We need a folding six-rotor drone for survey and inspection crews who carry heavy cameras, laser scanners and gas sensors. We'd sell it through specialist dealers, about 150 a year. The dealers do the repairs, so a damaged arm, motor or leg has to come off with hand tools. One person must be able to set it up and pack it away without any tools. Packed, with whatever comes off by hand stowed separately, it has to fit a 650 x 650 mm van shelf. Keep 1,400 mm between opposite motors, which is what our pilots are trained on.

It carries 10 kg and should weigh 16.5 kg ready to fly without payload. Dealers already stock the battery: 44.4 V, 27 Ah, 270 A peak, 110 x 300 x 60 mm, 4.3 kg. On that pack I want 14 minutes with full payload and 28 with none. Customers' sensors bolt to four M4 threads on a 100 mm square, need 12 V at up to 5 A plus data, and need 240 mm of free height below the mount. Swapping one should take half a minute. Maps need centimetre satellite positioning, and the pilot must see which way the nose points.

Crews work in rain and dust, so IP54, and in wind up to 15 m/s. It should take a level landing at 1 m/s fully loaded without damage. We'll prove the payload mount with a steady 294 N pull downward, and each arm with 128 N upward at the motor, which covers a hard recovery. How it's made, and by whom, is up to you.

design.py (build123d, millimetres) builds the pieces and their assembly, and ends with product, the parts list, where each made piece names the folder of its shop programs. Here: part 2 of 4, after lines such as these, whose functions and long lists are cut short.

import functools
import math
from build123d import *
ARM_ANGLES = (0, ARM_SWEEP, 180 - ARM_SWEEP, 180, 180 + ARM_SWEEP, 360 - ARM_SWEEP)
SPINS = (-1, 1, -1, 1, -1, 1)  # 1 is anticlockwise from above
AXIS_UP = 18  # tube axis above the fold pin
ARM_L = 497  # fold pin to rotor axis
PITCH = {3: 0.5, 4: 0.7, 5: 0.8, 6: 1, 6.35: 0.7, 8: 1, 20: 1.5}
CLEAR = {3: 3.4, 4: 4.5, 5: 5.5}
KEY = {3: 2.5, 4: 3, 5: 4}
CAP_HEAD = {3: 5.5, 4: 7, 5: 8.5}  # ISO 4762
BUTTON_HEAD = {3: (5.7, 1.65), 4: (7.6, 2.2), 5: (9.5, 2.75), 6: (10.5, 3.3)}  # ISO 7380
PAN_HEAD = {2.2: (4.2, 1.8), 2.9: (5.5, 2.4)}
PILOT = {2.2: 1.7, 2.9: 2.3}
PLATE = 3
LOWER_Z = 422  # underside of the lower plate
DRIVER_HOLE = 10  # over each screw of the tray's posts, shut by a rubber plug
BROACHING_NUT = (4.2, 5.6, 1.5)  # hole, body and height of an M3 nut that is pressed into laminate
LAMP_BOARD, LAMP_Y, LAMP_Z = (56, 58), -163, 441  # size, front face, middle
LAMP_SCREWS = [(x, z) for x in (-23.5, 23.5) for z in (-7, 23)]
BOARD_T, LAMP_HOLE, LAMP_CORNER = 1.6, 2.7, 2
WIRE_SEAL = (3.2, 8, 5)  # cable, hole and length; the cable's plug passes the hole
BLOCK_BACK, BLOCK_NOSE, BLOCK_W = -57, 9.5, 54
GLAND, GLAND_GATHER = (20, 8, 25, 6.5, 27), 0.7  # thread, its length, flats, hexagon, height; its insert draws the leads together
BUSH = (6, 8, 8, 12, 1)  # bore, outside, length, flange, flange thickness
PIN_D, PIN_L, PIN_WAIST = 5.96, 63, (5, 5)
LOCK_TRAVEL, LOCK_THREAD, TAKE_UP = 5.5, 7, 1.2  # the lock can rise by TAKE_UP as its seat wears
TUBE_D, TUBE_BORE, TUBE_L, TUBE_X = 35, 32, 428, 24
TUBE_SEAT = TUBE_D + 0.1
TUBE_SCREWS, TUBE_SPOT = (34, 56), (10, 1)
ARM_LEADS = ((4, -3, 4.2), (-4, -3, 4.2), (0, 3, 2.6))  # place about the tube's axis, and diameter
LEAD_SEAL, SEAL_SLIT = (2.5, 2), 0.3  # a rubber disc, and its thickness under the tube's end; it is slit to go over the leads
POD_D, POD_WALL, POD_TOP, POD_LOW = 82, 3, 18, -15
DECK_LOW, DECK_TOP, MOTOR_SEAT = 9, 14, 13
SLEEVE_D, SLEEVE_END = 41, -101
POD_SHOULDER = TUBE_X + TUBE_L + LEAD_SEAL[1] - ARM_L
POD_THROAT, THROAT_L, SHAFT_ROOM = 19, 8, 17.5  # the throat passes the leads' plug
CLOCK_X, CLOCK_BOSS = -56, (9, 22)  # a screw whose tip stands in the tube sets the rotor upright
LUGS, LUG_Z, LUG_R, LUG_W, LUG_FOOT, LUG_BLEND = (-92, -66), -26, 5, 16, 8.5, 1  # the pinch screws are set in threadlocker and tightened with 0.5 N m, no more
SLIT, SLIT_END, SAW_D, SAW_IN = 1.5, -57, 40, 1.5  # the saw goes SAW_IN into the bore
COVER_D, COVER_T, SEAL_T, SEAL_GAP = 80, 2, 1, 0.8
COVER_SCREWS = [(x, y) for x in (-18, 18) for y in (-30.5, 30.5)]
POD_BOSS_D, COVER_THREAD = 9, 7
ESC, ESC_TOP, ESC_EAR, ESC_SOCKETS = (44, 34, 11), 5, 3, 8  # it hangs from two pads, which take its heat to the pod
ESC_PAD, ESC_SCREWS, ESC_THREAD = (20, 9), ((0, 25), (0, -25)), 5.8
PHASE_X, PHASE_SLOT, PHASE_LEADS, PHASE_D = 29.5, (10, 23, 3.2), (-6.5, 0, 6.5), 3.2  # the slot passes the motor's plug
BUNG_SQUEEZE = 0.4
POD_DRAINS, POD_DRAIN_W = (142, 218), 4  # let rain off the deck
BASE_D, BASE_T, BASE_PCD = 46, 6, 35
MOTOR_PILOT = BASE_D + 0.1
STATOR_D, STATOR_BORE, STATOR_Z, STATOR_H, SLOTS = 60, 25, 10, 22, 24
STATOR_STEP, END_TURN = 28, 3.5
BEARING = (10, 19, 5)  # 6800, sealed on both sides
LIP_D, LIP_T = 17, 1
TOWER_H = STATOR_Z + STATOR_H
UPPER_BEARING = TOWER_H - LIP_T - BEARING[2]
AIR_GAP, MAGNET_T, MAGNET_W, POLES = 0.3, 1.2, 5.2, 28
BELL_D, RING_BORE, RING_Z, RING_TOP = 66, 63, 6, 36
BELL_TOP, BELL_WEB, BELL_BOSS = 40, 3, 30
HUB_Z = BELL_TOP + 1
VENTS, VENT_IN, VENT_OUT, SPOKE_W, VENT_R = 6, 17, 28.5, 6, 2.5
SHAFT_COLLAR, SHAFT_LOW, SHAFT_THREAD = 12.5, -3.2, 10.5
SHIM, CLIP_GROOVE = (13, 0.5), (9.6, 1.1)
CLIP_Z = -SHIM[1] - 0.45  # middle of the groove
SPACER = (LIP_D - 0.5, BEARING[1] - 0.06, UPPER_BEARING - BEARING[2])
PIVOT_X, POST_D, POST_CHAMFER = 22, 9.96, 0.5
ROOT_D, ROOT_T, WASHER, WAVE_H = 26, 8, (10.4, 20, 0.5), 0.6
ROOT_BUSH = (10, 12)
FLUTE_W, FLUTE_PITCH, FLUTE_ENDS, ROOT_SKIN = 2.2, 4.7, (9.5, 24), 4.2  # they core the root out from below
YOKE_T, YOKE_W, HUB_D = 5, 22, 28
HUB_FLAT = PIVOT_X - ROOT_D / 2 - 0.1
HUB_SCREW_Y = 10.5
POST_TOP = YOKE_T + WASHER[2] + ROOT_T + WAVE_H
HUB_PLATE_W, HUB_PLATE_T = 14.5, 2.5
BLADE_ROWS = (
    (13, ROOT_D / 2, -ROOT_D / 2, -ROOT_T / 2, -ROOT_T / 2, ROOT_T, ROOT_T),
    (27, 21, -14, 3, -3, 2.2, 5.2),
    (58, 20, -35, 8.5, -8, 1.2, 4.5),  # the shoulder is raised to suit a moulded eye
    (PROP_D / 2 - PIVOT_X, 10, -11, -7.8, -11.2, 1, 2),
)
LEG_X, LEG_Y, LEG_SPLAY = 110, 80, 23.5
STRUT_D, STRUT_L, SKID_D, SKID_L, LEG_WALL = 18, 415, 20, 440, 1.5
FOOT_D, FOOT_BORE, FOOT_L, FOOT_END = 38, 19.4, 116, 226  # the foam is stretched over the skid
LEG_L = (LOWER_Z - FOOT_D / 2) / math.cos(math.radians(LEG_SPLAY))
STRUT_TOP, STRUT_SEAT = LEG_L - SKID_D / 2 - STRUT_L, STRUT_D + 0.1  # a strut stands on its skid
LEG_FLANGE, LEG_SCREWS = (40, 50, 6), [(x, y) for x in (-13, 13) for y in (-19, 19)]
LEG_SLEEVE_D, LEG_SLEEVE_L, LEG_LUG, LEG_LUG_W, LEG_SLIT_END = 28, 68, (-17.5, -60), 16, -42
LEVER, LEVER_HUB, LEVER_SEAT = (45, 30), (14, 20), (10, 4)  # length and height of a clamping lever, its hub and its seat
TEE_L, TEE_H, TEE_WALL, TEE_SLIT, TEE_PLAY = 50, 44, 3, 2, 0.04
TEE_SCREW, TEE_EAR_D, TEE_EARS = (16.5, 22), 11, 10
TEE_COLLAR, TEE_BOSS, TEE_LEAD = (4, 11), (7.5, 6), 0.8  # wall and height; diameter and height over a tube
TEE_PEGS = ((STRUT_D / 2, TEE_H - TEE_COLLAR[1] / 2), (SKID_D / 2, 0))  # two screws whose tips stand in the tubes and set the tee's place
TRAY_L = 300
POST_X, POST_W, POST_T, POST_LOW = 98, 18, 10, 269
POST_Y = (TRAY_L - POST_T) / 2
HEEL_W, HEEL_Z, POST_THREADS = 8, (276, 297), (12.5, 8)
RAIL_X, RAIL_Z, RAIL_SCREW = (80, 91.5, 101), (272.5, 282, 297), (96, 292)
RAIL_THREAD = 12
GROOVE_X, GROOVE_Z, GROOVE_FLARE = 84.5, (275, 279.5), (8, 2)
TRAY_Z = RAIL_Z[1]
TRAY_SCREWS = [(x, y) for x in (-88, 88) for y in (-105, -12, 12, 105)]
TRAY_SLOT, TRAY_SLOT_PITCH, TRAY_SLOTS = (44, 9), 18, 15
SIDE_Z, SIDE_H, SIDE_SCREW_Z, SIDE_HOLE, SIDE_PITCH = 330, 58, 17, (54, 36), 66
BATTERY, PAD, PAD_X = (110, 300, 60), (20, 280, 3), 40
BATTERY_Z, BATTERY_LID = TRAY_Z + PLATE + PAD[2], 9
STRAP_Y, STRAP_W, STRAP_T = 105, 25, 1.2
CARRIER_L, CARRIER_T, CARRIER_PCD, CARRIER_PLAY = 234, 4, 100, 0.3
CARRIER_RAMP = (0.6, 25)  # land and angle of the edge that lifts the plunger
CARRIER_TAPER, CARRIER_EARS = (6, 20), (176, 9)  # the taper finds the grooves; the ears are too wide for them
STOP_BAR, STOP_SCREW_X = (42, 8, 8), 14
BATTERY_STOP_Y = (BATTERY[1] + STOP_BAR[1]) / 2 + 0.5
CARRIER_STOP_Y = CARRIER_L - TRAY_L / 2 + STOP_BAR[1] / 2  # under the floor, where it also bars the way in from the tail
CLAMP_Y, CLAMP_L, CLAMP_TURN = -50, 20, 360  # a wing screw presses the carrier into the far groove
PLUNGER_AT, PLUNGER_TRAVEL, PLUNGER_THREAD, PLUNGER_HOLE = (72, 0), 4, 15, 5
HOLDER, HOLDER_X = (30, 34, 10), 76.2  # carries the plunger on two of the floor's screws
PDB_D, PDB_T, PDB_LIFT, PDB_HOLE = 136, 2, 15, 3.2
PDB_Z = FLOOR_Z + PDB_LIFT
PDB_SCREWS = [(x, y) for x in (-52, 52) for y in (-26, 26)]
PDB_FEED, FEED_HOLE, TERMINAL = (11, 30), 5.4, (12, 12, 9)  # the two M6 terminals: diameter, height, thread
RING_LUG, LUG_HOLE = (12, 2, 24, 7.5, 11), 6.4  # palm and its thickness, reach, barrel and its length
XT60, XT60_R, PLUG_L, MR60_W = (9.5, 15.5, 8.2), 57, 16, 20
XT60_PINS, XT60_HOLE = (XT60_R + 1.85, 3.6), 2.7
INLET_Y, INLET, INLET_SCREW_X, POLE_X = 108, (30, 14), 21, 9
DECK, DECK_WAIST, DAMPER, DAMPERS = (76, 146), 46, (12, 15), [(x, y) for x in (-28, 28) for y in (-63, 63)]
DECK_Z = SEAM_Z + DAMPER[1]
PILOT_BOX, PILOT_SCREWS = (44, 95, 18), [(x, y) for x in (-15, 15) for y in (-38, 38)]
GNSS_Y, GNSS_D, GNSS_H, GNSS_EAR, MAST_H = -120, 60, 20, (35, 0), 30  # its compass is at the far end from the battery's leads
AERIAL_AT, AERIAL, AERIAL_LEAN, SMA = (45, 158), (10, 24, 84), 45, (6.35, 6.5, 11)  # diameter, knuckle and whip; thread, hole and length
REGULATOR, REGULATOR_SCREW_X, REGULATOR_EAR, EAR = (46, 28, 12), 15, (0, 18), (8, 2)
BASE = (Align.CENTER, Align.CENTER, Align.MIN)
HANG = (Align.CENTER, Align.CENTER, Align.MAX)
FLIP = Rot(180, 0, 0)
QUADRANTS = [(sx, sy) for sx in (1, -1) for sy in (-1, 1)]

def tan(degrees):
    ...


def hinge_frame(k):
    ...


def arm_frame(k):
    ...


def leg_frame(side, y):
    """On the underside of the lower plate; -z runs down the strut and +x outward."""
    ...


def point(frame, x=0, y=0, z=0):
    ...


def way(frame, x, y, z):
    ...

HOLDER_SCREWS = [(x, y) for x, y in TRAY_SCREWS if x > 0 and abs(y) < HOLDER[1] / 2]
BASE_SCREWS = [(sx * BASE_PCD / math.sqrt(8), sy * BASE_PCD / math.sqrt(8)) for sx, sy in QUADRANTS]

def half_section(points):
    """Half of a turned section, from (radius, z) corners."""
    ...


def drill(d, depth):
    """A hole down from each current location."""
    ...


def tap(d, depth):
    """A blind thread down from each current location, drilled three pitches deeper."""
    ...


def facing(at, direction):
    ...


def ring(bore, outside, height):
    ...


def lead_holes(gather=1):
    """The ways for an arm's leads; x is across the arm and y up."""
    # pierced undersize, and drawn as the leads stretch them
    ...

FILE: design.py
def make_loom_gland():
    """Seals and grips an arm's leads, so that the fold can't pull on a plug. It comes on the loom, whose outer plug passes its tapped hole."""
    d, length, flats, body, height = GLAND
    with BuildPart() as gland:
        Cylinder(d / 2, length, align=HANG)
        revolve(half_section([(0, 0), (flats / 2 - 1, 0), (flats / 2 - 1, height - 6), (d / 2 - 2, height), (0, height)]), Axis.Z)
        for z in (0, body + 2):
            with BuildSketch(Plane.XY.offset(z)):
                RegularPolygon(flats / 2, 6, major_radius=False, rotation=30)
            extrude(amount=body)
        lead_holes(GLAND_GATHER)
    return gland.part


def make_driver_plug():
    r = DRIVER_HOLE / 2
    with BuildPart() as plug:
        revolve(half_section([(0, 1.5), (r + 1.5, 1.5), (r + 1.5, 0), (r + 0.25, 0), (r + 0.25, -PLATE), (r - 0.5, -PLATE - 2), (0, -PLATE - 2)]), Axis.Z)
    return plug.part


def make_bush():
    bore, outside, length, flange, t = BUSH
    with BuildPart() as bush:
        revolve(half_section([(bore / 2, t), (flange / 2, t), (flange / 2, 0), (outside / 2, 0), (outside / 2, t - length + 0.5), (outside / 2 - 0.3, t - length), (bore / 2, t - length)]), Axis.Z)
    return bush.part


# ================================================================ arm and pod
def make_arm_tube():
    with BuildPart() as tube:
        add(ring(TUBE_BORE, TUBE_D, TUBE_L))
        with Locations(*[facing((TUBE_D / 2, 0, x - TUBE_X), (1, 0, 0)) for x in TUBE_SCREWS]):
            drill(4.1, 4)  # the tips of two screws stand in these
        with Locations(facing((0, -TUBE_D / 2, ARM_L + CLOCK_X - TUBE_X), (0, -1, 0))):
            drill(4.1, 4)  # and the pod's clocking screw in this
    return tube.part


def lug_outline(r, foot, rise):
    """A pinch lug from the side: round about its screw, widening toward the sleeve at +y."""
    tangent = Vector(foot, rise).normalized().rotate(Axis.Z, -math.degrees(math.acos(r / math.hypot(foot, rise)))) * r
    with BuildSketch() as lug:
        with BuildLine():
            Polyline(tangent, (foot, rise), (-foot, rise), (-tangent.X, tangent.Y))
            ThreePointArc((-tangent.X, tangent.Y), (0, -r), tangent)
        make_face()
    return lug.sketch


def pod_room():
    with BuildSketch() as room:
        Circle(POD_D / 2 - POD_WALL)
        with Locations(*COVER_SCREWS):
            Circle(POD_BOSS_D / 2, mode=Mode.SUBTRACT)
        fillet([v for v in room.vertices() if abs(v.Y) > 1], 3)
    return room.sketch


CLOCK_PLACE = facing((CLOCK_X, -CLOCK_BOSS[1], 0), (0, -1, 0))


def phase_slot(squeeze=0):
    width, length, corner = PHASE_SLOT
    with BuildSketch() as slot:
        with Locations((PHASE_X, 0)):
            RectangleRounded(width + 2 * squeeze, length + 2 * squeeze, corner + squeeze)
    return slot.sketch


def pod_casting(stock=0):
    """The pod before its holes and slit; stock lies on the faces that are machined."""
    with BuildPart() as pod:
        with Locations(facing((SLEEVE_END, 0, 0), (1, 0, 0))):
            Cylinder(SLEEVE_D / 2, -SLEEVE_END - POD_D / 4, align=BASE)
        with Locations(CLOCK_PLACE):
            Cylinder(CLOCK_BOSS[0] / 2, CLOCK_BOSS[1], align=HANG)
        Cylinder(POD_D / 2, 2 * SLEEVE_D, mode=Mode.SUBTRACT)
        with Locations((0, 0, POD_LOW - stock)):
            Cylinder(POD_D / 2, POD_TOP - POD_LOW + stock, align=BASE)
        for x in LUGS:
            extrude(Plane.XZ * Pos(x, LUG_Z) * lug_outline(LUG_R, LUG_FOOT, 8), LUG_W / 2, both=True)
            fillet(pod.edges(Select.NEW), LUG_BLEND)
        extrude(Pos(0, 0, DECK_LOW) * pod_room(), 40, dir=(0, 0, -1), mode=Mode.SUBTRACT)
        with Locations((0, 0, POD_TOP)):
            drill(POD_D - 2 * POD_WALL, POD_TOP - DECK_TOP)
        for z in (DECK_LOW, DECK_TOP):
            fillet(pod.faces().filter_by(Plane.XY).filter_by_position(Axis.Z, z, z)[0].edges(), 1.5)
        with BuildSketch(Plane.XY.offset(DECK_LOW)):
            with Locations(*ESC_SCREWS):
                SlotOverall(*ESC_PAD)
        extrude(amount=ESC_TOP - stock - DECK_LOW)
        fillet([e for w in pod.faces().filter_by(Plane.XY).filter_by_position(Axis.Z, DECK_LOW, DECK_LOW)[0].inner_wires() for e in w.edges()], LUG_BLEND)
        with Locations(facing((SLEEVE_END, 0, 0), (-1, 0, 0))):
            drill(TUBE_SEAT - 2 * stock, POD_SHOULDER - SLEEVE_END - stock)
            drill(POD_THROAT - 2 * stock, POD_SHOULDER - SLEEVE_END + THROAT_L)
    return pod.part


def make_motor_pod():
    with BuildPart() as pod:
        add(pod_casting())
        with Locations(facing((SLEEVE_END, 0, 0), (-1, 0, 0))):
            Cone(TUBE_SEAT / 2, TUBE_SEAT / 2 + 0.5, 0.5, align=HANG, mode=Mode.SUBTRACT)
        with Locations((0, 0, DECK_TOP)):
            drill(MOTOR_PILOT, DECK_TOP - MOTOR_SEAT)
            drill(SHAFT_ROOM, 10)
            with Locations(*BASE_SCREWS):
                drill(CLEAR[4], 10)
        extrude(phase_slot(), DECK_TOP, mode=Mode.SUBTRACT)
        with Locations(*[Pos(x, y, ESC_TOP) * FLIP for x, y in ESC_SCREWS]):
            tap(3, ESC_THREAD)
        with Locations(CLOCK_PLACE):
            drill(4, CLOCK_BOSS[1])
        with Locations(*[Rot(0, 0, angle) * Pos(POD_D / 2 - POD_WALL, 0, DECK_TOP) for angle in POD_DRAINS]):
            Box(10, POD_DRAIN_W, 10, align=BASE, mode=Mode.SUBTRACT)
        with Locations(*[Pos(x, y, POD_LOW) * FLIP for x, y in COVER_SCREWS]):
            tap(3, COVER_THREAD)
        with BuildSketch(Plane.XZ):
            with Locations((SLIT_END - 30, SAW_IN - TUBE_D / 2 - SAW_D / 2)):
                SlotCenterToCenter(60, SAW_D)
        extrude(amount=SLIT / 2, both=True, mode=Mode.SUBTRACT)
        with Locations(*[facing((x, -LUG_W / 2, LUG_Z), (0, -1, 0)) for x in LUGS]):
            drill(4, LUG_W)
            drill(CLEAR[4], LUG_W / 2)
    return pod.part


def make_lead_seal():
    with BuildPart() as seal:
        Cylinder(TUBE_D / 2, LEAD_SEAL[0], align=BASE)
        lead_holes()
        with Locations(*[Pos(y, z) * Rot(0, 0, math.degrees(math.atan2(z, y))) for y, z, _ in ARM_LEADS]):
            Box(TUBE_D, SEAL_SLIT, LEAD_SEAL[0], align=(Align.MIN, Align.CENTER, Align.MIN), mode=Mode.SUBTRACT)
    return seal.part


def make_phase_bung():  # the slot squeezes its slits shut
    with BuildPart() as bung:
        extrude(phase_slot(BUNG_SQUEEZE), DECK_TOP - DECK_LOW)
        with Locations(*[(PHASE_X, y) for y in PHASE_LEADS]):
            Hole(PHASE_D / 2)
            Box(PHASE_SLOT[0], SEAL_SLIT, DECK_TOP, align=(Align.MAX, Align.CENTER, Align.MIN), mode=Mode.SUBTRACT)
    return bung.part


def make_wire_seal():  # its ribs are drawn as one band
    bore, hole, length = WIRE_SEAL[0] / 2, WIRE_SEAL[1] / 2, WIRE_SEAL[2]
    with BuildPart() as seal:
        revolve(half_section([(bore, 1), (hole + 1, 1), (hole + 1, 0), (hole + 0.5, 0), (hole + 0.5, 0.8 - length), (hole - 0.4, -length), (bore, -length)]), Axis.Z)
    return seal.part


def make_pod_cover():
    with BuildPart() as cover:
        Cylinder(COVER_D / 2, COVER_T, align=BASE)
        with Locations(*COVER_SCREWS):
            Hole(CLEAR[3] / 2)
    return cover.part


def make_pod_gasket():
    with BuildPart() as gasket:
        with BuildSketch():
            Circle(POD_D / 2 - 0.2)
            add(pod_room(), mode=Mode.SUBTRACT)
            with Locations(*COVER_SCREWS):
                Circle(CLEAR[3] / 2, mode=Mode.SUBTRACT)
        extrude(amount=SEAL_T)
    return gasket.part


# ================================================================ motor
BASE_OUTSIDE = [(STATOR_BORE / 2 - 0.52, TOWER_H), (STATOR_BORE / 2 - 0.02, TOWER_H - 0.5), (STATOR_BORE / 2 - 0.02, STATOR_Z), (STATOR_STEP / 2, STATOR_Z), (STATOR_STEP / 2, BASE_T),
                (BASE_D / 2, BASE_T), (BASE_D / 2, 0.4), (BASE_D / 2 - 0.4, 0)]
BASE_INSIDE = [(BEARING[1] / 2 + 0.4, 0), (BEARING[1] / 2, 0.4), (BEARING[1] / 2, TOWER_H - LIP_T), (LIP_D / 2, TOWER_H - LIP_T), (LIP_D / 2, TOWER_H)]


def make_motor_base():
    with BuildPart() as base:
        revolve(half_section(BASE_OUTSIDE + BASE_INSIDE), Axis.Z)
        with Locations(*BASE_SCREWS):
            Hole(2)
    return base.part


def make_bearing_spacer():
    return ring(*SPACER)


SHAFT_TOP = HUB_Z + POST_TOP - 0.5
SHAFT_BELL = UPPER_BEARING + BEARING[2]
BELL_BOSS_LOW = HUB_Z - 6.5
SHAFT_R = BEARING[0] / 2
# from the top: the hub's pilot, the bell's seat, the collar that the centre screw clamps them on, the bearings' seat
SHAFT_PROFILE = [(SHAFT_R - 0.53, SHAFT_TOP), (SHAFT_R - 0.03, SHAFT_TOP - 0.5), (SHAFT_R - 0.03, HUB_Z), (SHAFT_R + 0.015, HUB_Z - 0.3), (SHAFT_R + 0.015, BELL_BOSS_LOW),
                 (SHAFT_COLLAR / 2, BELL_BOSS_LOW), (SHAFT_COLLAR / 2, SHAFT_BELL), (SHAFT_R, SHAFT_BELL), (SHAFT_R, SHAFT_LOW + 0.5), (SHAFT_R - 0.5, SHAFT_LOW)]


def make_motor_shaft():
    with BuildPart() as shaft:
        revolve(half_section([(0, SHAFT_TOP), *SHAFT_PROFILE, (0, SHAFT_LOW)]), Axis.Z)
        with Locations((0, 0, CLIP_Z - CLIP_GROOVE[1] / 2)):
            add(ring(CLIP_GROOVE[0], 12, CLIP_GROOVE[1]), mode=Mode.SUBTRACT)
        with Locations((0, 0, SHAFT_TOP)):
            tap(5, SHAFT_THREAD)
    return shaft.part


BELL_UNDER = BELL_TOP - BELL_WEB
BELL_LOW = RING_TOP - 3
BELL_RIM = RING_BORE / 2 - 2
BELL_SPIGOT = RING_BORE / 2 - 0.02
BELL_CROWN = [(BELL_BOSS / 2, HUB_Z), (BELL_BOSS / 2, BELL_TOP), (BELL_D / 2 - 2, BELL_TOP), (BELL_D / 2, BELL_TOP - 2), (BELL_D / 2, RING_TOP)]


def vent_outline():
    """One of the openings between the bell's spokes."""
    half = 180 / VENTS
    with BuildSketch() as vent:
        Polygon((0, 0), (BELL_D, -BELL_D * tan(half)), (BELL_D, BELL_D * tan(half)), align=None)
        with Locations(Rot(0, 0, half), Rot(0, 0, -half)):
            Rectangle(4 * BELL_D, SPOKE_W, mode=Mode.SUBTRACT)
        Circle(VENT_OUT, mode=Mode.INTERSECT)
        Circle(VENT_IN, mode=Mode.SUBTRACT)
        fillet([v for v in vent.vertices() if abs(v.Y) > 1], VENT_R)
    return vent.sketch


def make_motor_bell():
    under = [(BELL_SPIGOT, RING_TOP), (BELL_SPIGOT, BELL_LOW), (BELL_RIM, BELL_LOW), (BELL_RIM, BELL_UNDER), (BELL_BOSS / 2, BELL_UNDER), (BELL_BOSS / 2, BELL_BOSS_LOW), (SHAFT_R, BELL_BOSS_LOW)]
    with BuildPart() as bell:
        revolve(half_section([(SHAFT_R, HUB_Z), *BELL_CROWN, *under]), Axis.Z)
        for k in range(VENTS):
            extrude(Rot(0, 0, k * 360 / VENTS) * Pos(0, 0, BELL_UNDER) * vent_outline(), BELL_WEB, dir=(0, 0, 1), mode=Mode.SUBTRACT)
        with Locations((0, HUB_SCREW_Y), (0, -HUB_SCREW_Y)):
            Hole(1.5)
    return bell.part


def make_stator_stack():
    with BuildPart() as stack:
        with BuildSketch():
            Circle(STATOR_D / 2)
            Circle(STATOR_D / 2 - 1.2, mode=Mode.SUBTRACT)
            with PolarLocations(STATOR_D / 2, SLOTS, 180 / SLOTS):
                Rectangle(4, 1.8, mode=Mode.SUBTRACT)
            with PolarLocations(23, SLOTS):
                Rectangle(12.6, 2.4)
            Circle(18.5)
            Circle(STATOR_BORE / 2, mode=Mode.SUBTRACT)
        extrude(amount=STATOR_H)
    return stack.part


def make_stator_winding():
    with BuildPart() as winding:
        with BuildSketch(Plane.XY.offset(-END_TURN)):
            with PolarLocations(0, SLOTS):
                Polygon((19, -2.2), (28.3, -3.3), (28.3, 3.3), (19, 2.2), align=None)
        extrude(amount=STATOR_H + 2 * END_TURN)
        with Locations((0, 0, -END_TURN)):
            add(ring(37, 42, 2))  # the links from coil to coil
        with PolarLocations(23, SLOTS):
            Box(12.6, 2.4, STATOR_H, align=BASE, mode=Mode.SUBTRACT)
    return winding.part


def make_magnet_ring():
    with BuildPart() as part:
        add(ring(RING_BORE, BELL_D, RING_TOP - RING_Z))
        with BuildSketch(Plane.XY.offset(STATOR_Z - RING_Z)):
            with PolarLocations(STATOR_D / 2 + AIR_GAP, POLES):
                Rectangle(MAGNET_T + 0.2, MAGNET_W, align=(Align.MIN, Align.CENTER))
        extrude(amount=STATOR_H)
    return part.part


def make_circlip():  # DIN 471 10 x 1
    inner = CLIP_GROOVE[0] / 2
    with BuildPart() as clip:
        with BuildSketch():
            with Locations((0, 0.4)):
                Circle(inner + 1.4)
            with Locations((-2.7, -3), (2.7, -3)):
                Rectangle(3, 8, align=(Align.CENTER, Align.MAX))
            Circle(inner + 3.3, mode=Mode.INTERSECT)
            Circle(inner, mode=Mode.SUBTRACT)
            Rectangle(2.4, 12, align=(Align.CENTER, Align.MAX), mode=Mode.SUBTRACT)
            with Locations((-2.7, -6), (2.7, -6)):
                Circle(0.75, mode=Mode.SUBTRACT)
        extrude(amount=1)
    return clip.part


# ================================================================ propeller
def hub_block():
    """The middle of the hub; its flats stop the folded blades."""
    with BuildSketch() as block:
        Circle(HUB_D / 2)
        Rectangle(2 * HUB_FLAT, HUB_D, mode=Mode.INTERSECT)
    return block.sketch


def hub_yoke():
    with BuildSketch() as yoke:
        SlotCenterToCenter(2 * PIVOT_X, YOKE_W)
        Circle(HUB_D / 2)
        fillet([v for v in yoke.vertices() if abs(v.X) < HUB_D / 2 and abs(abs(v.Y) - YOKE_W / 2) < 0.01], 5.5)
    return yoke.sketch


def make_propeller_hub():
    with BuildPart() as hub:
        extrude(hub_yoke(), YOKE_T)
        extrude(hub_block(), POST_TOP)
        with Locations((PIVOT_X, 0), (-PIVOT_X, 0)):
            Cylinder(POST_D / 2, POST_TOP, align=BASE)
        chamfer([e for e in hub.edges().group_by(Axis.Z)[-1] if e.is_closed], POST_CHAMFER)
        with Locations((PIVOT_X, 0), (-PIVOT_X, 0)):
            Hole(2)
        Hole(SHAFT_R)
        with Locations((0, HUB_SCREW_Y), (0, -HUB_SCREW_Y)):
            Hole(CLEAR[3] / 2)
    return hub.part


def make_hub_plate():
    with BuildPart() as plate:
        with BuildSketch() as outline:
            Rectangle(2 * PIVOT_X, HUB_PLATE_W)
            with Locations((PIVOT_X, 0), (-PIVOT_X, 0)):
                Circle(WASHER[1] / 2)
            fillet([v for v in outline.vertices() if abs(abs(v.Y) - HUB_PLATE_W / 2) < 0.01], 4)
        extrude(amount=HUB_PLATE_T)
        Hole(CLEAR[5] / 2)
        with Locations((PIVOT_X, 0), (-PIVOT_X, 0)):
            Hole(CLEAR[4] / 2)
    return plate.part


def aerofoil(row, spin):
    """A flat-bottomed section, thickest a third of the chord behind its leading edge."""
    x, lead, trail, lead_z, trail_z, edge, thick = row
    nose, tail = Vector(spin * lead, lead_z), Vector(spin * trail, trail_z)
    camber = ((0, 0), (0.1, 0.62), (0.33, 1), (0.66, 0.68), (1, 0))
    with BuildSketch(Plane.YZ.offset(x)) as section:
        with BuildLine():
            back = Spline(*[nose + (tail - nose) * along + Vector(0, edge + (thick - edge) * up) for along, up in camber])
            Polyline(back @ 1, tail, nose, back @ 0)
        make_face()
    return section.sketch


def root_flutes():
    """A flute round the eye and three between its legs; the ribs that they leave run along the pull."""
    (start, end), r = FLUTE_ENDS, 2 * FLUTE_PITCH
    with BuildPart() as flutes:
        with BuildSketch(Plane.XY.offset(-ROOT_T)):
            with BuildLine(mode=Mode.PRIVATE) as eye:
                Line((end, r), (0, r))
                ThreePointArc((0, r), (-r, 0), (0, -r))
                Line((0, -r), (end, -r))
            SlotArc(eye.wire(), FLUTE_W)
            with Locations(((start + end) / 2, 0)), GridLocations(0, FLUTE_PITCH, 1, 3):
                SlotCenterToCenter(end - start, FLUTE_W)
        extrude(amount=1.5 * ROOT_T, taper=1)
    return flutes.part


def make_blade(spin):
    """Its shoulder rises above its bushed eye, so that the pull of the spin works against the lift's bending there. Blades are paired within 0.05 g, and each rotor is balanced."""
    with BuildPart() as blade:
        loft([aerofoil(row, spin) for row in BLADE_ROWS], ruled=True)
        with BuildSketch():
            Circle(ROOT_D / 2 - 0.2)
            Rectangle(BLADE_ROWS[0][0], ROOT_D, align=(Align.MIN, Align.CENTER))
            Circle(ROOT_BUSH[1] / 2, mode=Mode.SUBTRACT)
        extrude(amount=ROOT_T / 2, both=True)
        add(root_flutes() & (Pos(0, 0, -ROOT_SKIN) * blade.part), mode=Mode.SUBTRACT)
    return blade.part


def make_blade_bush():
    with BuildPart() as bush:
        Cylinder(ROOT_BUSH[1] / 2 + 0.02, ROOT_T)
        chamfer(bush.edges(), 0.3)
        Hole(ROOT_BUSH[0] / 2)
    return bush.part


# ================================================================ legs
LEG_TOP = Rot(0, LEG_SPLAY, 0)  # the lower plate's underside, seen from a leg frame
LEVER_PLACE = Location(Plane((LEG_LUG[0], LEG_LUG_W / 2, LEG_LUG[1]), x_dir=(0, 0, 1), z_dir=(0, 1, 0)))
PEG_PLACES = [facing((-radius - TEE_BOSS[1], 0, z), (-1, 0, 0)) for radius, z in TEE_PEGS]
TEE_MOUTHS = [(facing((0, s * TEE_L / 2, 0), (0, s, 0)), SKID_D / 2 + TEE_PLAY) for s in (1, -1)] + [(Pos(0, 0, TEE_H), STRUT_D / 2 + TEE_PLAY)]


def leg_casting(stock=0):
    with BuildPart() as socket:
        with Locations((0, 0, 10)):
            Cylinder(LEG_SLEEVE_D / 2, LEG_SLEEVE_L + 10, align=HANG)
        split(bisect_by=Plane(LEG_TOP), keep=Keep.BOTTOM)
        with BuildSketch(Plane(LEG_TOP).offset(stock)):
            RectangleRounded(*LEG_FLANGE[:2], 6)
        extrude(amount=-LEG_FLANGE[2] - stock)
        fillet(socket.edges().filter_by(GeomType.ELLIPSE), 2.5)
        extrude(Plane.XZ * Pos(*LEG_LUG) * Rot(0, 0, -90) * lug_outline(LUG_R, 6.5, 7.5), LEG_LUG_W / 2, both=True)
        fillet(socket.edges(Select.NEW), LUG_BLEND)
        with Locations(Pos(0, 0, -LEG_SLEEVE_L) * FLIP):
            drill(STRUT_SEAT - 2 * stock, LEG_SLEEVE_L - STRUT_TOP - stock)
    return socket.part


def make_leg_socket():
    with BuildPart() as socket:
        add(leg_casting())
        with Locations(*[LEG_TOP * Pos(x, y) for x, y in LEG_SCREWS]):
            drill(CLEAR[4], LEG_FLANGE[2])
        with Locations(Pos(0, 0, -LEG_SLEEVE_L) * FLIP):
            Cone(STRUT_SEAT / 2, STRUT_SEAT / 2 + 0.5, 0.5, align=HANG, mode=Mode.SUBTRACT)
        with BuildSketch(Plane.XZ):
            with Locations((SAW_IN - STRUT_D / 2 - SAW_D / 2, LEG_SLIT_END - 30)):
                SlotCenterToCenter(60, SAW_D, rotation=90)
        extrude(amount=SLIT / 2, both=True, mode=Mode.SUBTRACT)
        with Locations(LEVER_PLACE):
            drill(5, LEG_LUG_W)
            drill(CLEAR[5], LEG_LUG_W / 2)
    return socket.part


def make_leg_lever():
    (length, height), (hub, top), (collar, seat) = LEVER, LEVER_HUB, LEVER_SEAT
    with BuildPart() as lever:
        for x, z, width, thick in ((0, top - 6, 8.5, 7), (0.3 * length, top - 3, 7.5, 6), (length, height - 3, 9.5, 5.5)):
            with BuildSketch(Plane.YZ.offset(x)):
                with Locations((0, z)):
                    Ellipse(width / 2, thick / 2)
        loft()
        revolve(half_section([*shank(5, LEG_LUG_W), (collar / 2, 0), (collar / 2, seat), (hub / 2, seat), (hub / 2 - 0.8, top - 1), (hub / 2 - 1.8, top), (0, top)]), Axis.Z)
    return lever.part


def make_strut():
    radius, z = TEE_PEGS[0]
    with BuildPart() as strut:
        add(ring(STRUT_D - 2 * LEG_WALL, STRUT_D, STRUT_L))
        with Locations(facing((-radius, 0, z - SKID_D / 2), (-1, 0, 0))):
            drill(3, radius)
    return strut.part


def make_skid():
    with BuildPart() as skid:
        Cylinder(SKID_D / 2, SKID_L)
        Hole(SKID_D / 2 - LEG_WALL)
        with Locations(*[facing((-SKID_D / 2, 0, s * LEG_Y), (-1, 0, 0)) for s in (1, -1)]):
            drill(3, SKID_D / 2)
    return skid.part


def tee_body():
    """The outside of a tee: the skid lies along y and the strut along z."""
    y, z = TEE_SCREW
    with BuildPart() as body:
        Cylinder(SKID_D / 2 + TEE_WALL, TEE_L + 2, rotation=(90, 0, 0))
        Cylinder(STRUT_D / 2 + TEE_WALL, TEE_H + 1, align=BASE)
        with Locations((0, 0, TEE_H - TEE_COLLAR[1])):
            Cylinder(STRUT_D / 2 + TEE_COLLAR[0], TEE_COLLAR[1] + 1, align=BASE)
        with Locations(*PEG_PLACES):
            Cone(TEE_BOSS[0] / 2 + 0.3, TEE_BOSS[0] / 2, TEE_BOSS[1], align=HANG)
        with BuildSketch(Plane.YZ):
            with Locations((0, z)):
                SlotCenterToCenter(2 * y, TEE_EAR_D + 1)
            Rectangle(2 * y + TEE_EAR_D + 1, z, align=(Align.CENTER, Align.MIN))
        extrude(amount=TEE_EARS / 2, both=True, taper=2)
        with BuildSketch(Plane.YZ):
            with Locations((0, TEE_H)):
                Rectangle(TEE_L, 2 * TEE_H, align=(Align.CENTER, Align.MAX))
        extrude(amount=SKID_D, both=True, taper=1.5, mode=Mode.INTERSECT)
    return body.part


def make_skid_tee():
    """Slit from the top down to the skid, so that two screws pinch both tubes."""
    with BuildPart() as tee:
        add(tee_body())
        Cylinder(SKID_D / 2 + TEE_PLAY, TEE_L, rotation=(90, 0, 0), mode=Mode.SUBTRACT)
        Cylinder(STRUT_D / 2 + TEE_PLAY, TEE_H, align=BASE, mode=Mode.SUBTRACT)
        Box(TEE_SLIT, TEE_L, TEE_H, align=BASE, mode=Mode.SUBTRACT)
        for mouth, radius in TEE_MOUTHS:
            with Locations(mouth):
                Cone(radius, radius + TEE_LEAD, TEE_LEAD, align=HANG, mode=Mode.SUBTRACT)
        with Locations(*PEG_PLACES):
            drill(PILOT[2.9], TEE_BOSS[1] + 1)
        with Locations(*[facing((TEE_EARS / 2, s * TEE_SCREW[0], TEE_SCREW[1]), (1, 0, 0)) for s in (1, -1)]):
            drill(CLEAR[4], TEE_EARS)
    return tee.part


def make_skid_sleeve():
    return ring(FOOT_BORE, FOOT_D, FOOT_L)


def make_tube_plug():
    with BuildPart() as plug:
        bore = SKID_D / 2 - LEG_WALL + 0.02
        revolve(half_section([(0, 3), (SKID_D / 2 - 1, 3), (SKID_D / 2, 2), (SKID_D / 2, 0), (bore, 0), (bore, -10), (bore - 0.6, -11), (bore - 1.2, -11), (bore - 1.2, 0), (0, 0)]), Axis.Z)
    return plug.part


# ================================================================ tray
def post_outline():
    """Lies flat: x outward, y up from the floor."""
    with BuildSketch() as outline:
        with Locations((0, POST_LOW)):
            Rectangle(POST_W, LOWER_Z - POST_LOW, align=(Align.CENTER, Align.MIN))
        with Locations((0, HEEL_Z[0])):
            Rectangle(POST_W / 2 + HEEL_W, HEEL_Z[1] - HEEL_Z[0], align=(Align.MIN, Align.MIN))
        fillet([v for v in outline.vertices() if abs(v.X - POST_W / 2) < 0.1 and POST_LOW < v.Y < LOWER_Z], 3.2)
        fillet([v for v in outline.vertices() if v.X > POST_W / 2 + HEEL_W - 0.1 or v.Y < POST_LOW + 0.1], 1.5)
    return outline.sketch

def make_tray_post():
    with BuildPart() as post:
        extrude(post_outline(), POST_T / 2, both=True)
        with Locations((RAIL_SCREW[0] - POST_X, RAIL_SCREW[1])):
            Hole(CLEAR[4] / 2)
        with Locations(facing((0, LOWER_Z, 0), (0, 1, 0))):
            tap(5, POST_THREADS[0])
        with Locations(*[facing((POST_W / 2, SIDE_Z + s * SIDE_SCREW_Z, 0), (1, 0, 0)) for s in (1, -1)]):
            tap(3, POST_THREADS[1])
    return post.part


RAIL_L = TRAY_L - 2 * POST_T
RAIL_SECTION = [(RAIL_X[0], RAIL_Z[0]), (RAIL_X[2], RAIL_Z[0]), (RAIL_X[2], RAIL_Z[2]), (RAIL_X[1], RAIL_Z[2]), (RAIL_X[1], RAIL_Z[1]), (RAIL_X[0], RAIL_Z[1]),
                (RAIL_X[0], GROOVE_Z[1]), (GROOVE_X, GROOVE_Z[1]), (GROOVE_X, GROOVE_Z[0]), (RAIL_X[0], GROOVE_Z[0])]
RAIL_VOID = (96, 280.7, 5.5, 11.6)


def rail_section():
    with BuildSketch(Plane.XZ) as section:
        Polygon(*RAIL_SECTION, align=None)
        fillet(section.vertices(), 0.4)
        with Locations(RAIL_VOID[:2]):
            RectangleRounded(*RAIL_VOID[2:], 1.5, mode=Mode.SUBTRACT)
    return section.sketch


def groove_mouth(s):
    """The flare at an end of a rail's groove, as (y, z) corners."""
    (long, wide), (low, high) = GROOVE_FLARE, GROOVE_Z
    return [(s * RAIL_L / 2, low - wide), (s * RAIL_L / 2, high + wide), (s * (RAIL_L / 2 - long), high), (s * (RAIL_L / 2 - long), low)]


CLAMP_Z = sum(GROOVE_Z) / 2


def make_tray_rail():
    with BuildPart() as rail:
        extrude(rail_section(), RAIL_L / 2, both=True)
        with BuildSketch(Plane.YZ.offset(GROOVE_X)):
            for s in (1, -1):
                Polygon(*groove_mouth(s)[::s], align=None)
        extrude(amount=RAIL_X[0] - GROOVE_X, mode=Mode.SUBTRACT)
        with Locations(facing((RAIL_X[2], CLAMP_Y, CLAMP_Z), (1, 0, 0))):
            drill(5, RAIL_X[2] - GROOVE_X + 0.5)
        with Locations(*[facing((RAIL_SCREW[0], s * RAIL_L / 2, RAIL_SCREW[1]), (0, s, 0)) for s in (1, -1)]):
            tap(4, RAIL_THREAD)
        with Locations(*[(x, y, TRAY_Z) for x, y in TRAY_SCREWS if x > 0]):
            drill(3, RAIL_Z[1] - RAIL_Z[0])
    return rail.part


COOLING_SLOTS = [(0, y) for k in range(TRAY_SLOTS) for y in [(k - (TRAY_SLOTS - 1) / 2) * TRAY_SLOT_PITCH] if abs(y - CARRIER_STOP_Y) > TRAY_SLOT[1]]
BATTERY_STOPS = [(0, s * BATTERY_STOP_Y) for s in (1, -1)]
STOP_SCREWS = [(s * STOP_SCREW_X, y) for y in (BATTERY_STOP_Y, -BATTERY_STOP_Y, CARRIER_STOP_Y) for s in (1, -1)]


def make_tray_floor():
    with BuildPart() as floor:
        with BuildSketch() as outline:
            Rectangle(2 * POST_X - POST_W - 0.6, TRAY_L)
            Rectangle(STOP_BAR[0] + 2, 2 * BATTERY_STOP_Y + STOP_BAR[1] + 2)
            Rectangle(2 * RAIL_X[1] - 0.6, RAIL_L - 12)
            fillet([v for v in outline.vertices() if abs(v.X) < RAIL_X[1] - 1], 1.5)
            with Locations(*COOLING_SLOTS):
                SlotOverall(*TRAY_SLOT, mode=Mode.SUBTRACT)
            with GridLocations(BATTERY[0] + 4, 2 * STRAP_Y, 2, 2):
                SlotCenterToCenter(STRAP_W + 1, 4, rotation=90, mode=Mode.SUBTRACT)
        extrude(amount=PLATE)
        with Locations(*TRAY_SCREWS, *STOP_SCREWS):
            Hole(CLEAR[3] / 2)
        with Locations(PLUNGER_AT):
            Hole(4.5)
    return floor.part


def make_plunger_holder():
    with BuildPart() as holder:
        Box(*HOLDER, align=BASE)
        for d, spots in ((8, [PLUNGER_AT]), (CLEAR[3], HOLDER_SCREWS)):
            with Locations(*[(x - HOLDER_X, y) for x, y in spots]):
                Hole(d / 2)
    return holder.part


def make_tray_side():
    with BuildPart() as side:
        with BuildSketch():
            RectangleRounded(TRAY_L, SIDE_H, 4)
            with GridLocations(SIDE_PITCH, 0, 4, 1):
                SlotOverall(*SIDE_HOLE, mode=Mode.SUBTRACT)
        extrude(amount=PLATE)
        with GridLocations(2 * POST_Y, 2 * SIDE_SCREW_Z, 2, 2):
            Hole(CLEAR[3] / 2)
    return side.part


CARRIER_W = 2 * (GROOVE_X - CARRIER_PLAY)
CARRIER_TAPS = [(sx * CARRIER_PCD / 2, sy * CARRIER_PCD / 2) for sx, sy in QUADRANTS]


def make_payload_carrier():
    (narrower, long), (across, ear), side = CARRIER_TAPER, CARRIER_EARS, CARRIER_W / 2
    half = [(across / 2, 0), (across / 2, ear), (side, ear), (side, CARRIER_L - long), (side - narrower, CARRIER_L)]
    with BuildPart() as carrier:
        with BuildSketch() as outline:
            with Locations((0, -TRAY_L / 2)):
                Polygon(*half, *[(-x, y) for x, y in half[::-1]], align=None)
            fillet(outline.vertices(), 1.5)
            RectangleRounded(76, 128, 12, mode=Mode.SUBTRACT)
            with Locations((0, -112)):
                RectangleRounded(130, 44, 12, mode=Mode.SUBTRACT)
        extrude(amount=CARRIER_T)
        split(bisect_by=Plane((0, CARRIER_L - TRAY_L / 2, CARRIER_RAMP[0]), z_dir=(0, tan(CARRIER_RAMP[1]), 1)), keep=Keep.BOTTOM)
        for d, spots in ((4, CARRIER_TAPS), (PLUNGER_HOLE, [PLUNGER_AT])):
            with Locations(*spots):
                Hole(d / 2)
    return carrier.part


def make_stop_bar():
    with BuildPart() as stop:
        Box(*STOP_BAR, align=BASE)
        with Locations((STOP_SCREW_X, 0), (-STOP_SCREW_X, 0)):
            Hole(1.5)
    return stop.part


def make_wing_screw():  # DIN 316 M5
    with BuildPart() as screw:
        revolve(half_section([*shank(5, CLAMP_L), (5.5, 0), (4.5, 6.5), (0, 6.5)]), Axis.Z)
        with BuildSketch(Plane.XZ):
            for s in (1, -1):
                with Locations((s * 8.7, 8.7)):
                    Circle(4.3)
            Polygon((-4, 1), (4, 1), (11, 5.5), (8, 9), (2, 6), (-2, 6), (-8, 9), (-11, 5.5), align=None)
        extrude(amount=1.4, both=True)
    return screw.part


def make_battery_pad():
    with BuildPart() as pad:
        with BuildSketch():
            RectangleRounded(*PAD[:2], 3)
        extrude(amount=PAD[2])
    return pad.part


def make_battery():
    with BuildPart() as battery:
        Box(*BATTERY, align=BASE)
        fillet(battery.edges(), 1.5)
        with BuildSketch(Plane.XY.offset(BATTERY[2] - BATTERY_LID)):  # the seam of its lid
            Rectangle(*BATTERY[:2])
            RectangleRounded(BATTERY[0] - 1.6, BATTERY[1] - 1.6, 0.7, mode=Mode.SUBTRACT)
        extrude(amount=1, mode=Mode.SUBTRACT)
    return battery.part


def make_battery_strap():
    height = BATTERY_Z + BATTERY[2] - TRAY_Z
    with BuildPart() as strap:
        with BuildSketch(Plane.XZ):
            with Locations((0, height / 2)):
                RectangleRounded(BATTERY[0] + 2 * STRAP_T, height + 2 * STRAP_T, 0.5 + STRAP_T)
                RectangleRounded(BATTERY[0], height, 0.5, mode=Mode.SUBTRACT)
        extrude(amount=STRAP_W / 2, both=True)
        with Locations((0, 0, height + STRAP_T)):
            Box(70, STRAP_W, STRAP_T, align=BASE)  # the hook-and-loop lap
    return strap.part


def make_plunger_body():
    with BuildPart() as body:
        Cylinder(4, PLUNGER_THREAD, align=HANG)
        chamfer(body.edges().group_by(Axis.Z)[0], 0.6)
        with BuildSketch():
            RegularPolygon(5, 6, major_radius=False)
        extrude(amount=5)
        Hole(2.03)
    return body.part


def make_plunger_pin():
    tip = -PLUNGER_THREAD - PLUNGER_TRAVEL
    with BuildPart() as pin:
        revolve(half_section([(0, tip), (1.7, tip), (2, tip + 0.3), (2, 5.3), (5.6, 5.3), (5.6, 11), (9, 15.5), (9, 18), (6, 21.3), (0, 22.3)]), Axis.Z)
    return pin.part


# ================================================================ electrics
def make_distribution_board():
    with BuildPart() as board:
        Cylinder(PDB_D / 2, PDB_T, align=BASE)
        with Locations(*PDB_SCREWS):
            Hole(PDB_HOLE / 2)
        with Locations(*[(s * PDB_FEED[0], PDB_FEED[1]) for s in (1, -1)]):
            Hole(FEED_HOLE / 2)
        with Locations(*[Rot(0, 0, angle) * Pos(XT60_PINS[0], s * XT60_PINS[1]) for angle in ARM_ANGLES for s in (1, -1)]):
            Hole(XT60_HOLE / 2)
    return board.part


def make_lamp_board():
    with BuildPart() as board:
        with BuildSketch():
            RectangleRounded(*LAMP_BOARD, LAMP_CORNER)
        extrude(amount=BOARD_T)
        with Locations(*LAMP_SCREWS):
            Hole(LAMP_HOLE / 2)
    return board.part


def cased_unit(size, screws=(), fins=0):
    """A bought module; screws are M3 threads in its underside."""
    with BuildPart() as unit:
        with BuildSketch():
            RectangleRounded(*size[:2], 3)
        extrude(amount=size[2])
        chamfer(unit.edges().group_by(Axis.Z)[-1], 1)
        if fins:
            with Locations((0, 0, size[2])), GridLocations(0, 4, 1, fins):
                Box(size[0] - 14, 2, 2, align=HANG, mode=Mode.SUBTRACT)
        for x, y in screws:
            with Locations(Pos(x, y) * FLIP):
                drill(3, 6)
    return unit.part


def with_ears(body, ear):
    """A bought module that is screwed down through an ear at each side."""
    with BuildPart() as unit:
        add(body)
        with BuildSketch():
            SlotCenterPoint((0, 0), ear, EAR[0])
        extrude(amount=EAR[1])
        with Locations(ear, (-ear[0], -ear[1])):
            Hole(CLEAR[3] / 2)
    return unit.part


REGULATOR_TAPS = [(s * REGULATOR_SCREW_X, 0) for s in (1, -1)]


def make_flight_controller():
    with BuildPart() as unit:
        add(cased_unit(PILOT_BOX, PILOT_SCREWS))
        with BuildSketch(Plane.XY.offset(PILOT_BOX[2])):
            RectangleRounded(38, 38, 4)  # the damped sensor block
        extrude(amount=16)
    return unit.part


def make_aerial_socket():  # SMA, 1/4-36
    d, _, length = SMA
    with BuildPart() as socket:
        Cylinder(d / 2, length, align=HANG)
        Cylinder(2.2, 10, align=BASE)
        with BuildSketch():
            RegularPolygon(4, 6, major_radius=False)
        extrude(amount=2)
    return socket.part


def make_aerial():
    d, knuckle, whip = AERIAL
    with BuildPart() as aerial:
        Cylinder(d / 2, knuckle, align=HANG)
        with Locations(Pos(0, 0, -knuckle) * Rot(0, -AERIAL_LEAN, 0)):
            Sphere(d / 2 + 0.2)
            Cone(0.35 * d, 0.48 * d, whip, align=HANG)
        drill(SMA[0], 6)
    return aerial.part


def make_gnss_receiver():
    with BuildPart() as unit:
        Cylinder(GNSS_D / 2, GNSS_H, align=BASE)
        fillet(unit.edges().group_by(Axis.Z)[-1], 8)
    return with_ears(unit.part, GNSS_EAR)


def make_feed_terminal():
    d, height, depth = TERMINAL
    with BuildPart() as terminal:
        Cylinder(d / 2, height, align=BASE)
        Cylinder(FEED_HOLE / 2 - 0.05, PDB_T, align=HANG)
        with Locations((0, 0, height)):
            drill(6, depth)
    return terminal.part


def make_feed_lug():
    palm, thick, reach, barrel, length = RING_LUG
    with BuildPart() as lug:
        with BuildSketch(Plane.YZ.offset(palm / 2)):
            Rectangle(palm, thick, align=(Align.CENTER, Align.MIN))
        with BuildSketch(Plane.YZ.offset(reach - length)):
            Rectangle(barrel, 0.6 * barrel, align=(Align.CENTER, Align.MIN))
        loft()
        with BuildSketch():
            Circle(palm / 2)
            Rectangle(palm / 2, palm, align=(Align.MIN, Align.CENTER))
        extrude(amount=thick)
        with Locations(facing((reach, 0, barrel / 2 + 0.1), (1, 0, 0))):
            Cylinder(barrel / 2 - 0.05, length, align=HANG)
            drill(barrel - 2, length - 1)
        Hole(LUG_HOLE / 2)
    return lug.part


def make_damper():
    r, h = DAMPER[0] / 2, DAMPER[1]
    with BuildPart() as damper:
        revolve(half_section([(0, 0), (r, 0), (r, 4), (r - 1.5, h / 2), (r, h - 4), (r, h), (0, h)]), Axis.Z)
        with Locations(FLIP, Pos(0, 0, h)):
            drill(3, 6)
    return damper.part


def keyed_body(length, width, height):
    """An XT60 body along +x, with the two cut corners that key it."""
    with BuildPart() as body:
        Box(length, width, height, align=(Align.MIN, Align.CENTER, Align.CENTER))
        chamfer(body.edges().filter_by(Axis.X).group_by(Axis.Y)[-1], height / 4)
    return body.part


def plug_nose(width, grip=0):
    return keyed_body(7.7, width - 1.8 + grip, XT60[2] - 1.8 + grip)


def make_board_socket():
    with BuildPart() as socket:
        add(keyed_body(*XT60))
        with Locations((XT60[0], 0)):
            add(plug_nose(XT60[1], 0.04))
    return socket.part


def make_cable_plug(width=XT60[1]):
    with BuildPart() as plug:
        add(keyed_body(PLUG_L, width, XT60[2]))
        add(plug_nose(width), mode=Mode.SUBTRACT)
    return plug.part


ESC_PLUG_Z = -ESC[2] - XT60[2] / 2 - 0.2
ESC_FEED, ESC_PHASES = (Rot(0, 0, angle) * Pos(ESC_SOCKETS / 2, 0, ESC_PLUG_Z) for angle in (180, 0))


def make_speed_controller():
    """Its two sockets lie back to back on its underside, where a finger reaches them once the cover is off."""
    with BuildPart() as unit:
        with BuildSketch():
            RectangleRounded(*ESC[:2], 3)
        extrude(amount=-ESC[2])
        with BuildSketch():
            RectangleRounded(ESC_PAD[0], 2 * ESC_SCREWS[0][1] + ESC_PAD[1], 4)
        extrude(amount=-ESC_EAR)
        Box(ESC_SOCKETS, MR60_W, XT60[2] / 2 - ESC_PLUG_Z, align=HANG)
        for place, width in ((ESC_FEED, XT60[1]), (ESC_PHASES, MR60_W)):
            with Locations(place):
                add(plug_nose(width, 0.04))
        with Locations(*ESC_SCREWS):
            Hole(CLEAR[3] / 2)
    return unit.part


def make_battery_socket():
    with BuildPart() as socket:
        with BuildSketch():
            RectangleRounded(2 * INLET_SCREW_X + 9, INLET[1] + 4, 3)
        extrude(amount=6)
        with BuildSketch():
            RectangleRounded(*INLET, 3)
        extrude(amount=-18)
        with BuildSketch(Plane.XY.offset(-18)):
            RectangleRounded(INLET[0] - 3, INLET[1] - 3, 2)
        extrude(amount=12, mode=Mode.SUBTRACT)
        with Locations((POLE_X, 0, 6), (-POLE_X, 0, 6)):
            Cylinder(3.5, 4, align=BASE)
        with Locations((INLET_SCREW_X, 0), (-INLET_SCREW_X, 0)):
            Hole(1.5)
    return socket.part


def make_battery_plug():
    with BuildPart() as plug:
        with BuildSketch():
            RectangleRounded(*INLET, 3)
        extrude(amount=-14)
        with BuildSketch():
            RectangleRounded(INLET[0] - 2.96, INLET[1] - 2.96, 2)
        extrude(amount=11.5)
    return plug.part


def make_payload_socket():  # GX16, for a 16.2 hole
    with BuildPart() as socket:
        revolve(half_section([(0, -12), (4.5, -12), (4.5, -7.5), (8, -7.5), (8, -2.5), (9.5, -2.5), (9.5, 0), (8, 0), (8, 11.5), (6.6, 11.5), (6.6, 2), (0, 2)]), Axis.Z)
        with Locations((0, 0, 2)), PolarLocations(3.8, 5):
            Cylinder(0.5, 7, align=BASE)
    return socket.part


# ================================================================ standard parts
def hex_socket(flats, top, depth):
    with BuildSketch(Plane.XY.offset(top)) as socket:
        RegularPolygon(flats / 2, 6, major_radius=False)
    extrude(socket.sketch, -depth, mode=Mode.SUBTRACT)


def shank(d, length):
    return [(0, -length), (0.38 * d, -length), (d / 2, 0.12 * d - length), (d / 2, 0)]


@functools.cache
def cap_screw(d, length):
    r = CAP_HEAD[d] / 2
    with BuildPart() as screw:
        revolve(half_section([*shank(d, length), (r, 0), (r, 0.9 * d), (r - 0.08 * d, d), (0, d)]), Axis.Z)
        hex_socket(KEY[d], d, 0.55 * d)
    return screw.part


@functools.cache
def button_screw(d, length):
    r, k = BUTTON_HEAD[d][0] / 2, BUTTON_HEAD[d][1]
    with BuildPart() as screw:
        revolve(half_section([*shank(d, length), (r, 0), (r, 0.15 * k), (0.88 * r, 0.45 * k), (0.46 * r, k), (0, k)]), Axis.Z)
        hex_socket(0.6 * d, k, 0.6 * k)
    return screw.part


@functools.cache
def tapping_screw(d, length):
    r, k = PAN_HEAD[d][0] / 2, PAN_HEAD[d][1]
    with BuildPart() as screw:
        revolve(half_section([(0, -length), (0.1 * d, -length), (d / 2, 0.8 * d - length), (d / 2, 0), (r, 0), (r, 0.58 * k), (0.66 * r, k), (0, k)]), Axis.Z)
        with Locations(Pos(0, 0, k), Pos(0, 0, k) * Rot(0, 0, 90)):
            Box(r, 0.5, k / 2, align=HANG, mode=Mode.SUBTRACT)
    return screw.part


def set_screw(d, length):
    with BuildPart() as screw:
        revolve(half_section([*shank(d, length), (0, 0)]), Axis.Z)
        hex_socket(d / 2, 0, d / 2)
    return screw.part


def hexagon(flats, height, bore, collar=0):
    """A nut or a spacer; collar is the height of a nylon insert's crown."""
    with BuildPart() as part:
        with BuildSketch():
            RegularPolygon(flats / 2, 6, major_radius=False)
        extrude(amount=height - collar)
        if collar:
            with Locations((0, 0, height - collar)):
                Cone(0.47 * flats, 0.4 * flats, collar, align=BASE)
        Hole(bore / 2)
    return part.part


def make_gnss_mast():
    with BuildPart() as mast:
        with BuildSketch():
            RegularPolygon(2.75, 6, major_radius=False)
        extrude(amount=MAST_H)
        Cylinder(1.5, 6, align=HANG)
        with Locations((0, 0, MAST_H)):
            drill(3, 8)
    return mast.part


def make_broaching_nut():  # its knurl is drawn as one band
    hole, body, height = BROACHING_NUT
    with BuildPart() as nut:
        Cylinder(body / 2, height, align=HANG)
        Cylinder(hole / 2 + 0.04, height, align=BASE)
        Hole(1.5)
    return nut.part


# ================================================================ the aircraft
ARMS = range(6)
BLADES = [(k, b) for k in ARMS for b in (0, 1)]
LEGS = [(side, sy * LEG_Y) for side, sy in QUADRANTS]
SIDES = (1, -1)
WORLD = Location()
COVER_Z = POD_LOW - SEAL_GAP - COVER_T
PLUNGER_Z = TRAY_Z + PLATE + HOLDER[2]
XT60_Z = PDB_Z + PDB_T + XT60[2] / 2
PILOT_Z = DECK_Z + PLATE
GLAND_PLACE = Plane.YZ.offset(BLOCK_BACK).location * Pos(0, AXIS_UP) * Rot(0, 180, 0)
CLAMP_PLACE = Plane.YZ.offset(CARRIER_W / 2 - CARRIER_PLAY + CLAMP_L).location * Pos(CLAMP_Y, CLAMP_Z)
FEEDS = [(s * PDB_FEED[0], PDB_FEED[1]) for s in SIDES]
FEED_Z = PDB_Z + PDB_T + TERMINAL[1]
LEAD_SEAL_PLACE = Location(Plane((POD_SHOULDER, 0, 0), x_dir=(0, -1, 0), z_dir=(-1, 0, 0)))


def tee_frame(side, y):
    return leg_frame(side, y) * Pos(0, 0, -LEG_L)


def radial(k):
    return Rot(0, 0, ARM_ANGLES[k])


def screws_down(spots, z, screw, frames=(WORLD,)):
    return [frame * Pos(x, y, z) * screw for frame in frames for x, y in spots]


def screws_up(spots, z, screw, frames=(WORLD,)):
    return [frame * Pos(x, y, z) * FLIP * screw for frame in frames for x, y in spots]


def each(piece, k=0, count=1):
    """The names of the k-th set of count copies."""
    return [f"{piece}-{k * count + n + 1}" for n in range(count)]


def one(piece, k=0):
    return f"{piece}-{k + 1}"


def blade_name(k, b):
    return one("Blade CCW" if SPINS[k] > 0 else "Blade CW", k // 2 * 2 + b)


def made(folder, material, finish, **more):
    return {"folder": folder, "material": material, "finish": finish, **more}


def bought(name, material, finish, grams, **more):
    return {"bought": name, "material": material, "finish": finish, "grams": grams, **more}


def standard(name, finish="blackened steel"):
    return {"bought": name, "finish": finish}


def thread(d, start, end, male=False):
    return {"male": male, "d": d, "pitch": PITCH.get(d, 1), "from": list(start), "to": list(end)}


def taps(spots, depth=6, d=3):
    return [thread(d, (x, y, 0), (x, y, depth)) for x, y in spots]


def put(names, frame, direction, travel, **more):
    return {"put": [names] if isinstance(names, str) else names, "from": way(frame, *direction), "travel": travel, **more}


UP, DOWN, OUT, IN, LEFT, RIGHT = (0, 0, 1), (0, 0, -1), (1, 0, 0), (-1, 0, 0), (0, 1, 0), (0, -1, 0)


def block_steps(k):
    h = hinge_frame(k)
    bushes = each("Hinge bush", k, 2)
    return {"group": f"block {k + 1}", "steps": [
        {"put": each("Hinge block", k)}, put(each("Loom gland", k), h, IN, 15), put(each("Brake pad", k), h, OUT, 30),
        put(bushes[0], h, RIGHT, 9), put(bushes[1], h, LEFT, 9),
        put(each("Lock pin", k), h, DOWN, 70), put(each("Lock spring", k), h, UP, 25),
        put(each("Lock button", k), h, UP, 15), put(each("Button screw", k), h, UP, 15)]}


def arm_steps(k):
    a = arm_frame(k)
    outer, inner = each("Bearing outer ring", k, 2), each("Bearing inner ring", k, 2)
    return [
        {"group": f"bell {k + 1}", "steps": [{"put": each("Motor bell", k)}, put(each("Motor shaft", k), a, DOWN, 20), put(each("Magnet ring", k), a, DOWN, 10)]},
        # a tube through the base's open bore backs the upper inner ring as the shaft goes in; the lower bearing follows,
        # pushed on both rings at once, with the shaft's top end on the anvil
        {"group": f"motor {k + 1}", "steps": [
            {"put": each("Motor base", k)}, put([outer[0], inner[0]], a, DOWN, 35),
            put(each("Stator stack", k) + each("Stator winding", k), a, UP, 30), put(f"@bell {k + 1}", a, UP, 45),
            put(each("Bearing spacer", k), a, DOWN, 35), put([outer[1], inner[1]], a, DOWN, 12),
            put(each("Shaft shim", k), a, DOWN, 6), put(each("Shaft circlip", k), a, DOWN, 6)]},
        {"group": f"pod {k + 1}", "steps": [
            {"put": each("Motor pod", k)}, put(each("Lead seal", k), a, IN, 70), put(each("Phase bung", k), a, UP, 12),
            put(f"@motor {k + 1}", a, UP, 20), put(each("Motor screw", k, 4), a, DOWN, 40),
            put(each("Speed controller", k), a, DOWN, 30), put(each("Controller screw", k, 2), a, DOWN, 30),
            {"put": each("Phase plug", k), "path": [way(a, 9, 0, 0), way(a, 0, 0, -20)]}]},
        {"group": f"arm {k + 1}", "steps": [{"put": each("Root socket", k)}, put(each("Arm tube", k), a, OUT, 60), put(each("Tube screw", k, 2), a, DOWN, 12)]},
        # the arm slides over its leads, and its beak is lifted over the pressed lock
        {"put": [f"@arm {k + 1}"], "path": [way(hinge_frame(k), *move) for move in ((12, 0, 0), (7, 0, 3.3), (45, 0, 0))], "aside": {name: [0, 0, -LOCK_TRAVEL] for name in lock_copies(k)}},
        put(each("Hinge pin", k), a, LEFT, PIN_L + 5), put(each("Pin screw", k), a, DOWN, 10),
        put(f"@pod {k + 1}", a, OUT, 65), put(each("Clocking screw", k) + each("Pod pinch screw", k, 2), a, RIGHT, 20),
        {"put": each("Controller plug", k), "path": [way(a, -9, 0, 0), way(a, 0, 0, -20)]},
        put(each("Pod gasket", k), a, DOWN, 10), put(each("Pod cover", k), a, DOWN, 10), put(each("Cover screw", k, 4), a, DOWN, 12)]


def propeller_steps(k):
    a = arm_frame(k)
    return [put(each("Propeller hub", k), a, UP, 20), put(each("Hub screw", k, 2), a, UP, 25), put(each("Blade washer", k, 2), a, UP, 12),
            *[step for b in (0, 1) for step in ({"group": blade_name(k, b), "steps": [{"put": [blade_name(k, b)]}, put(one("Blade bush", 2 * k + b), a, UP, 10)]},
                                                put(f"@{blade_name(k, b)}", a, UP, 15))],
            put(each("Wave washer", k, 2), a, UP, 5), put(each("Hub plate", k), a, UP, 5),
            put(each("Pivot screw", k, 2) + each("Centre screw", k), a, UP, 16)]


def leg_steps(n):
    f = tee_frame(SIDES[n], 0)
    tees, ends = each("Skid tee", n, 2), [way(f, *RIGHT), way(f, *LEFT)]
    return [{"group": f"leg {n + 1}", "steps": [
        {"put": each("Skid", n)}, put(tees[0], WORLD, RIGHT, SKID_L / 2), put(tees[1], WORLD, LEFT, SKID_L / 2), put(each("Strut", n, 2), f, UP, 40),
        put(each("Peg screw", n, 4), f, IN, 12), put(each("Tee screw", n, 4), f, OUT, 20), put(each("Tee nut", n, 4), f, IN, 10),
        *[put(one(piece, 2 * n + e), WORLD, ends[e], travel) for piece, travel in (("Skid plug", 15), ("Skid sleeve", FOOT_L)) for e in (0, 1)]]},
        put(f"@leg {n + 1}", f, DOWN, 60), {"put": each("Leg lever", n, 2), "path": [way(f, 0, 18, 0), way(f, 0, 0, -50), way(f, 0, 12, 0), way(f, 120, 0, 0)]}]


def lock_copies(k):
    return each("Lock pin", k) + each("Lock button", k) + each("Button screw", k)


def sets(k, counts):
    return [name for piece, count in counts.items() for name in each(piece, k, count)]


def run(d, colour, *stations):
    """A cable through stations of (body, frame, point, direction)."""
    return {"d": d, "finish": f"{colour} rubber", "through": [[body, point(frame, *at), way(frame, *to)] for body, frame, at, to in stations]}


def frame_run(d, colour, *stations):
    return run(d, colour, *[("frame", WORLD, at, to) for at, to in stations])


def frame_pair(d, colour, shift, *stations):
    """A lead, and its black return beside it."""
    return [frame_run(d, shade, *[(tuple(Vector(at) + Vector(shift) * s), to) for at, to in stations]) for s, shade in ((-0.5, colour), (0.5, "black"))]


def slack_turns(arm, frame, y, z):
    """Three turns round the inside of the tube, which give the 35 mm that the fold draws out."""
    radius, pitch, start = 10, 120, math.atan2(z, y)
    angles = [start + n * math.pi / 2 for n in range(13)]
    return [(arm, frame, (TUBE_X + 34 + n * pitch / 4, radius * math.cos(t), AXIS_UP + radius * math.sin(t)), (pitch / 2 / math.pi / radius, -math.sin(t), math.cos(t))) for n, t in enumerate(angles)]
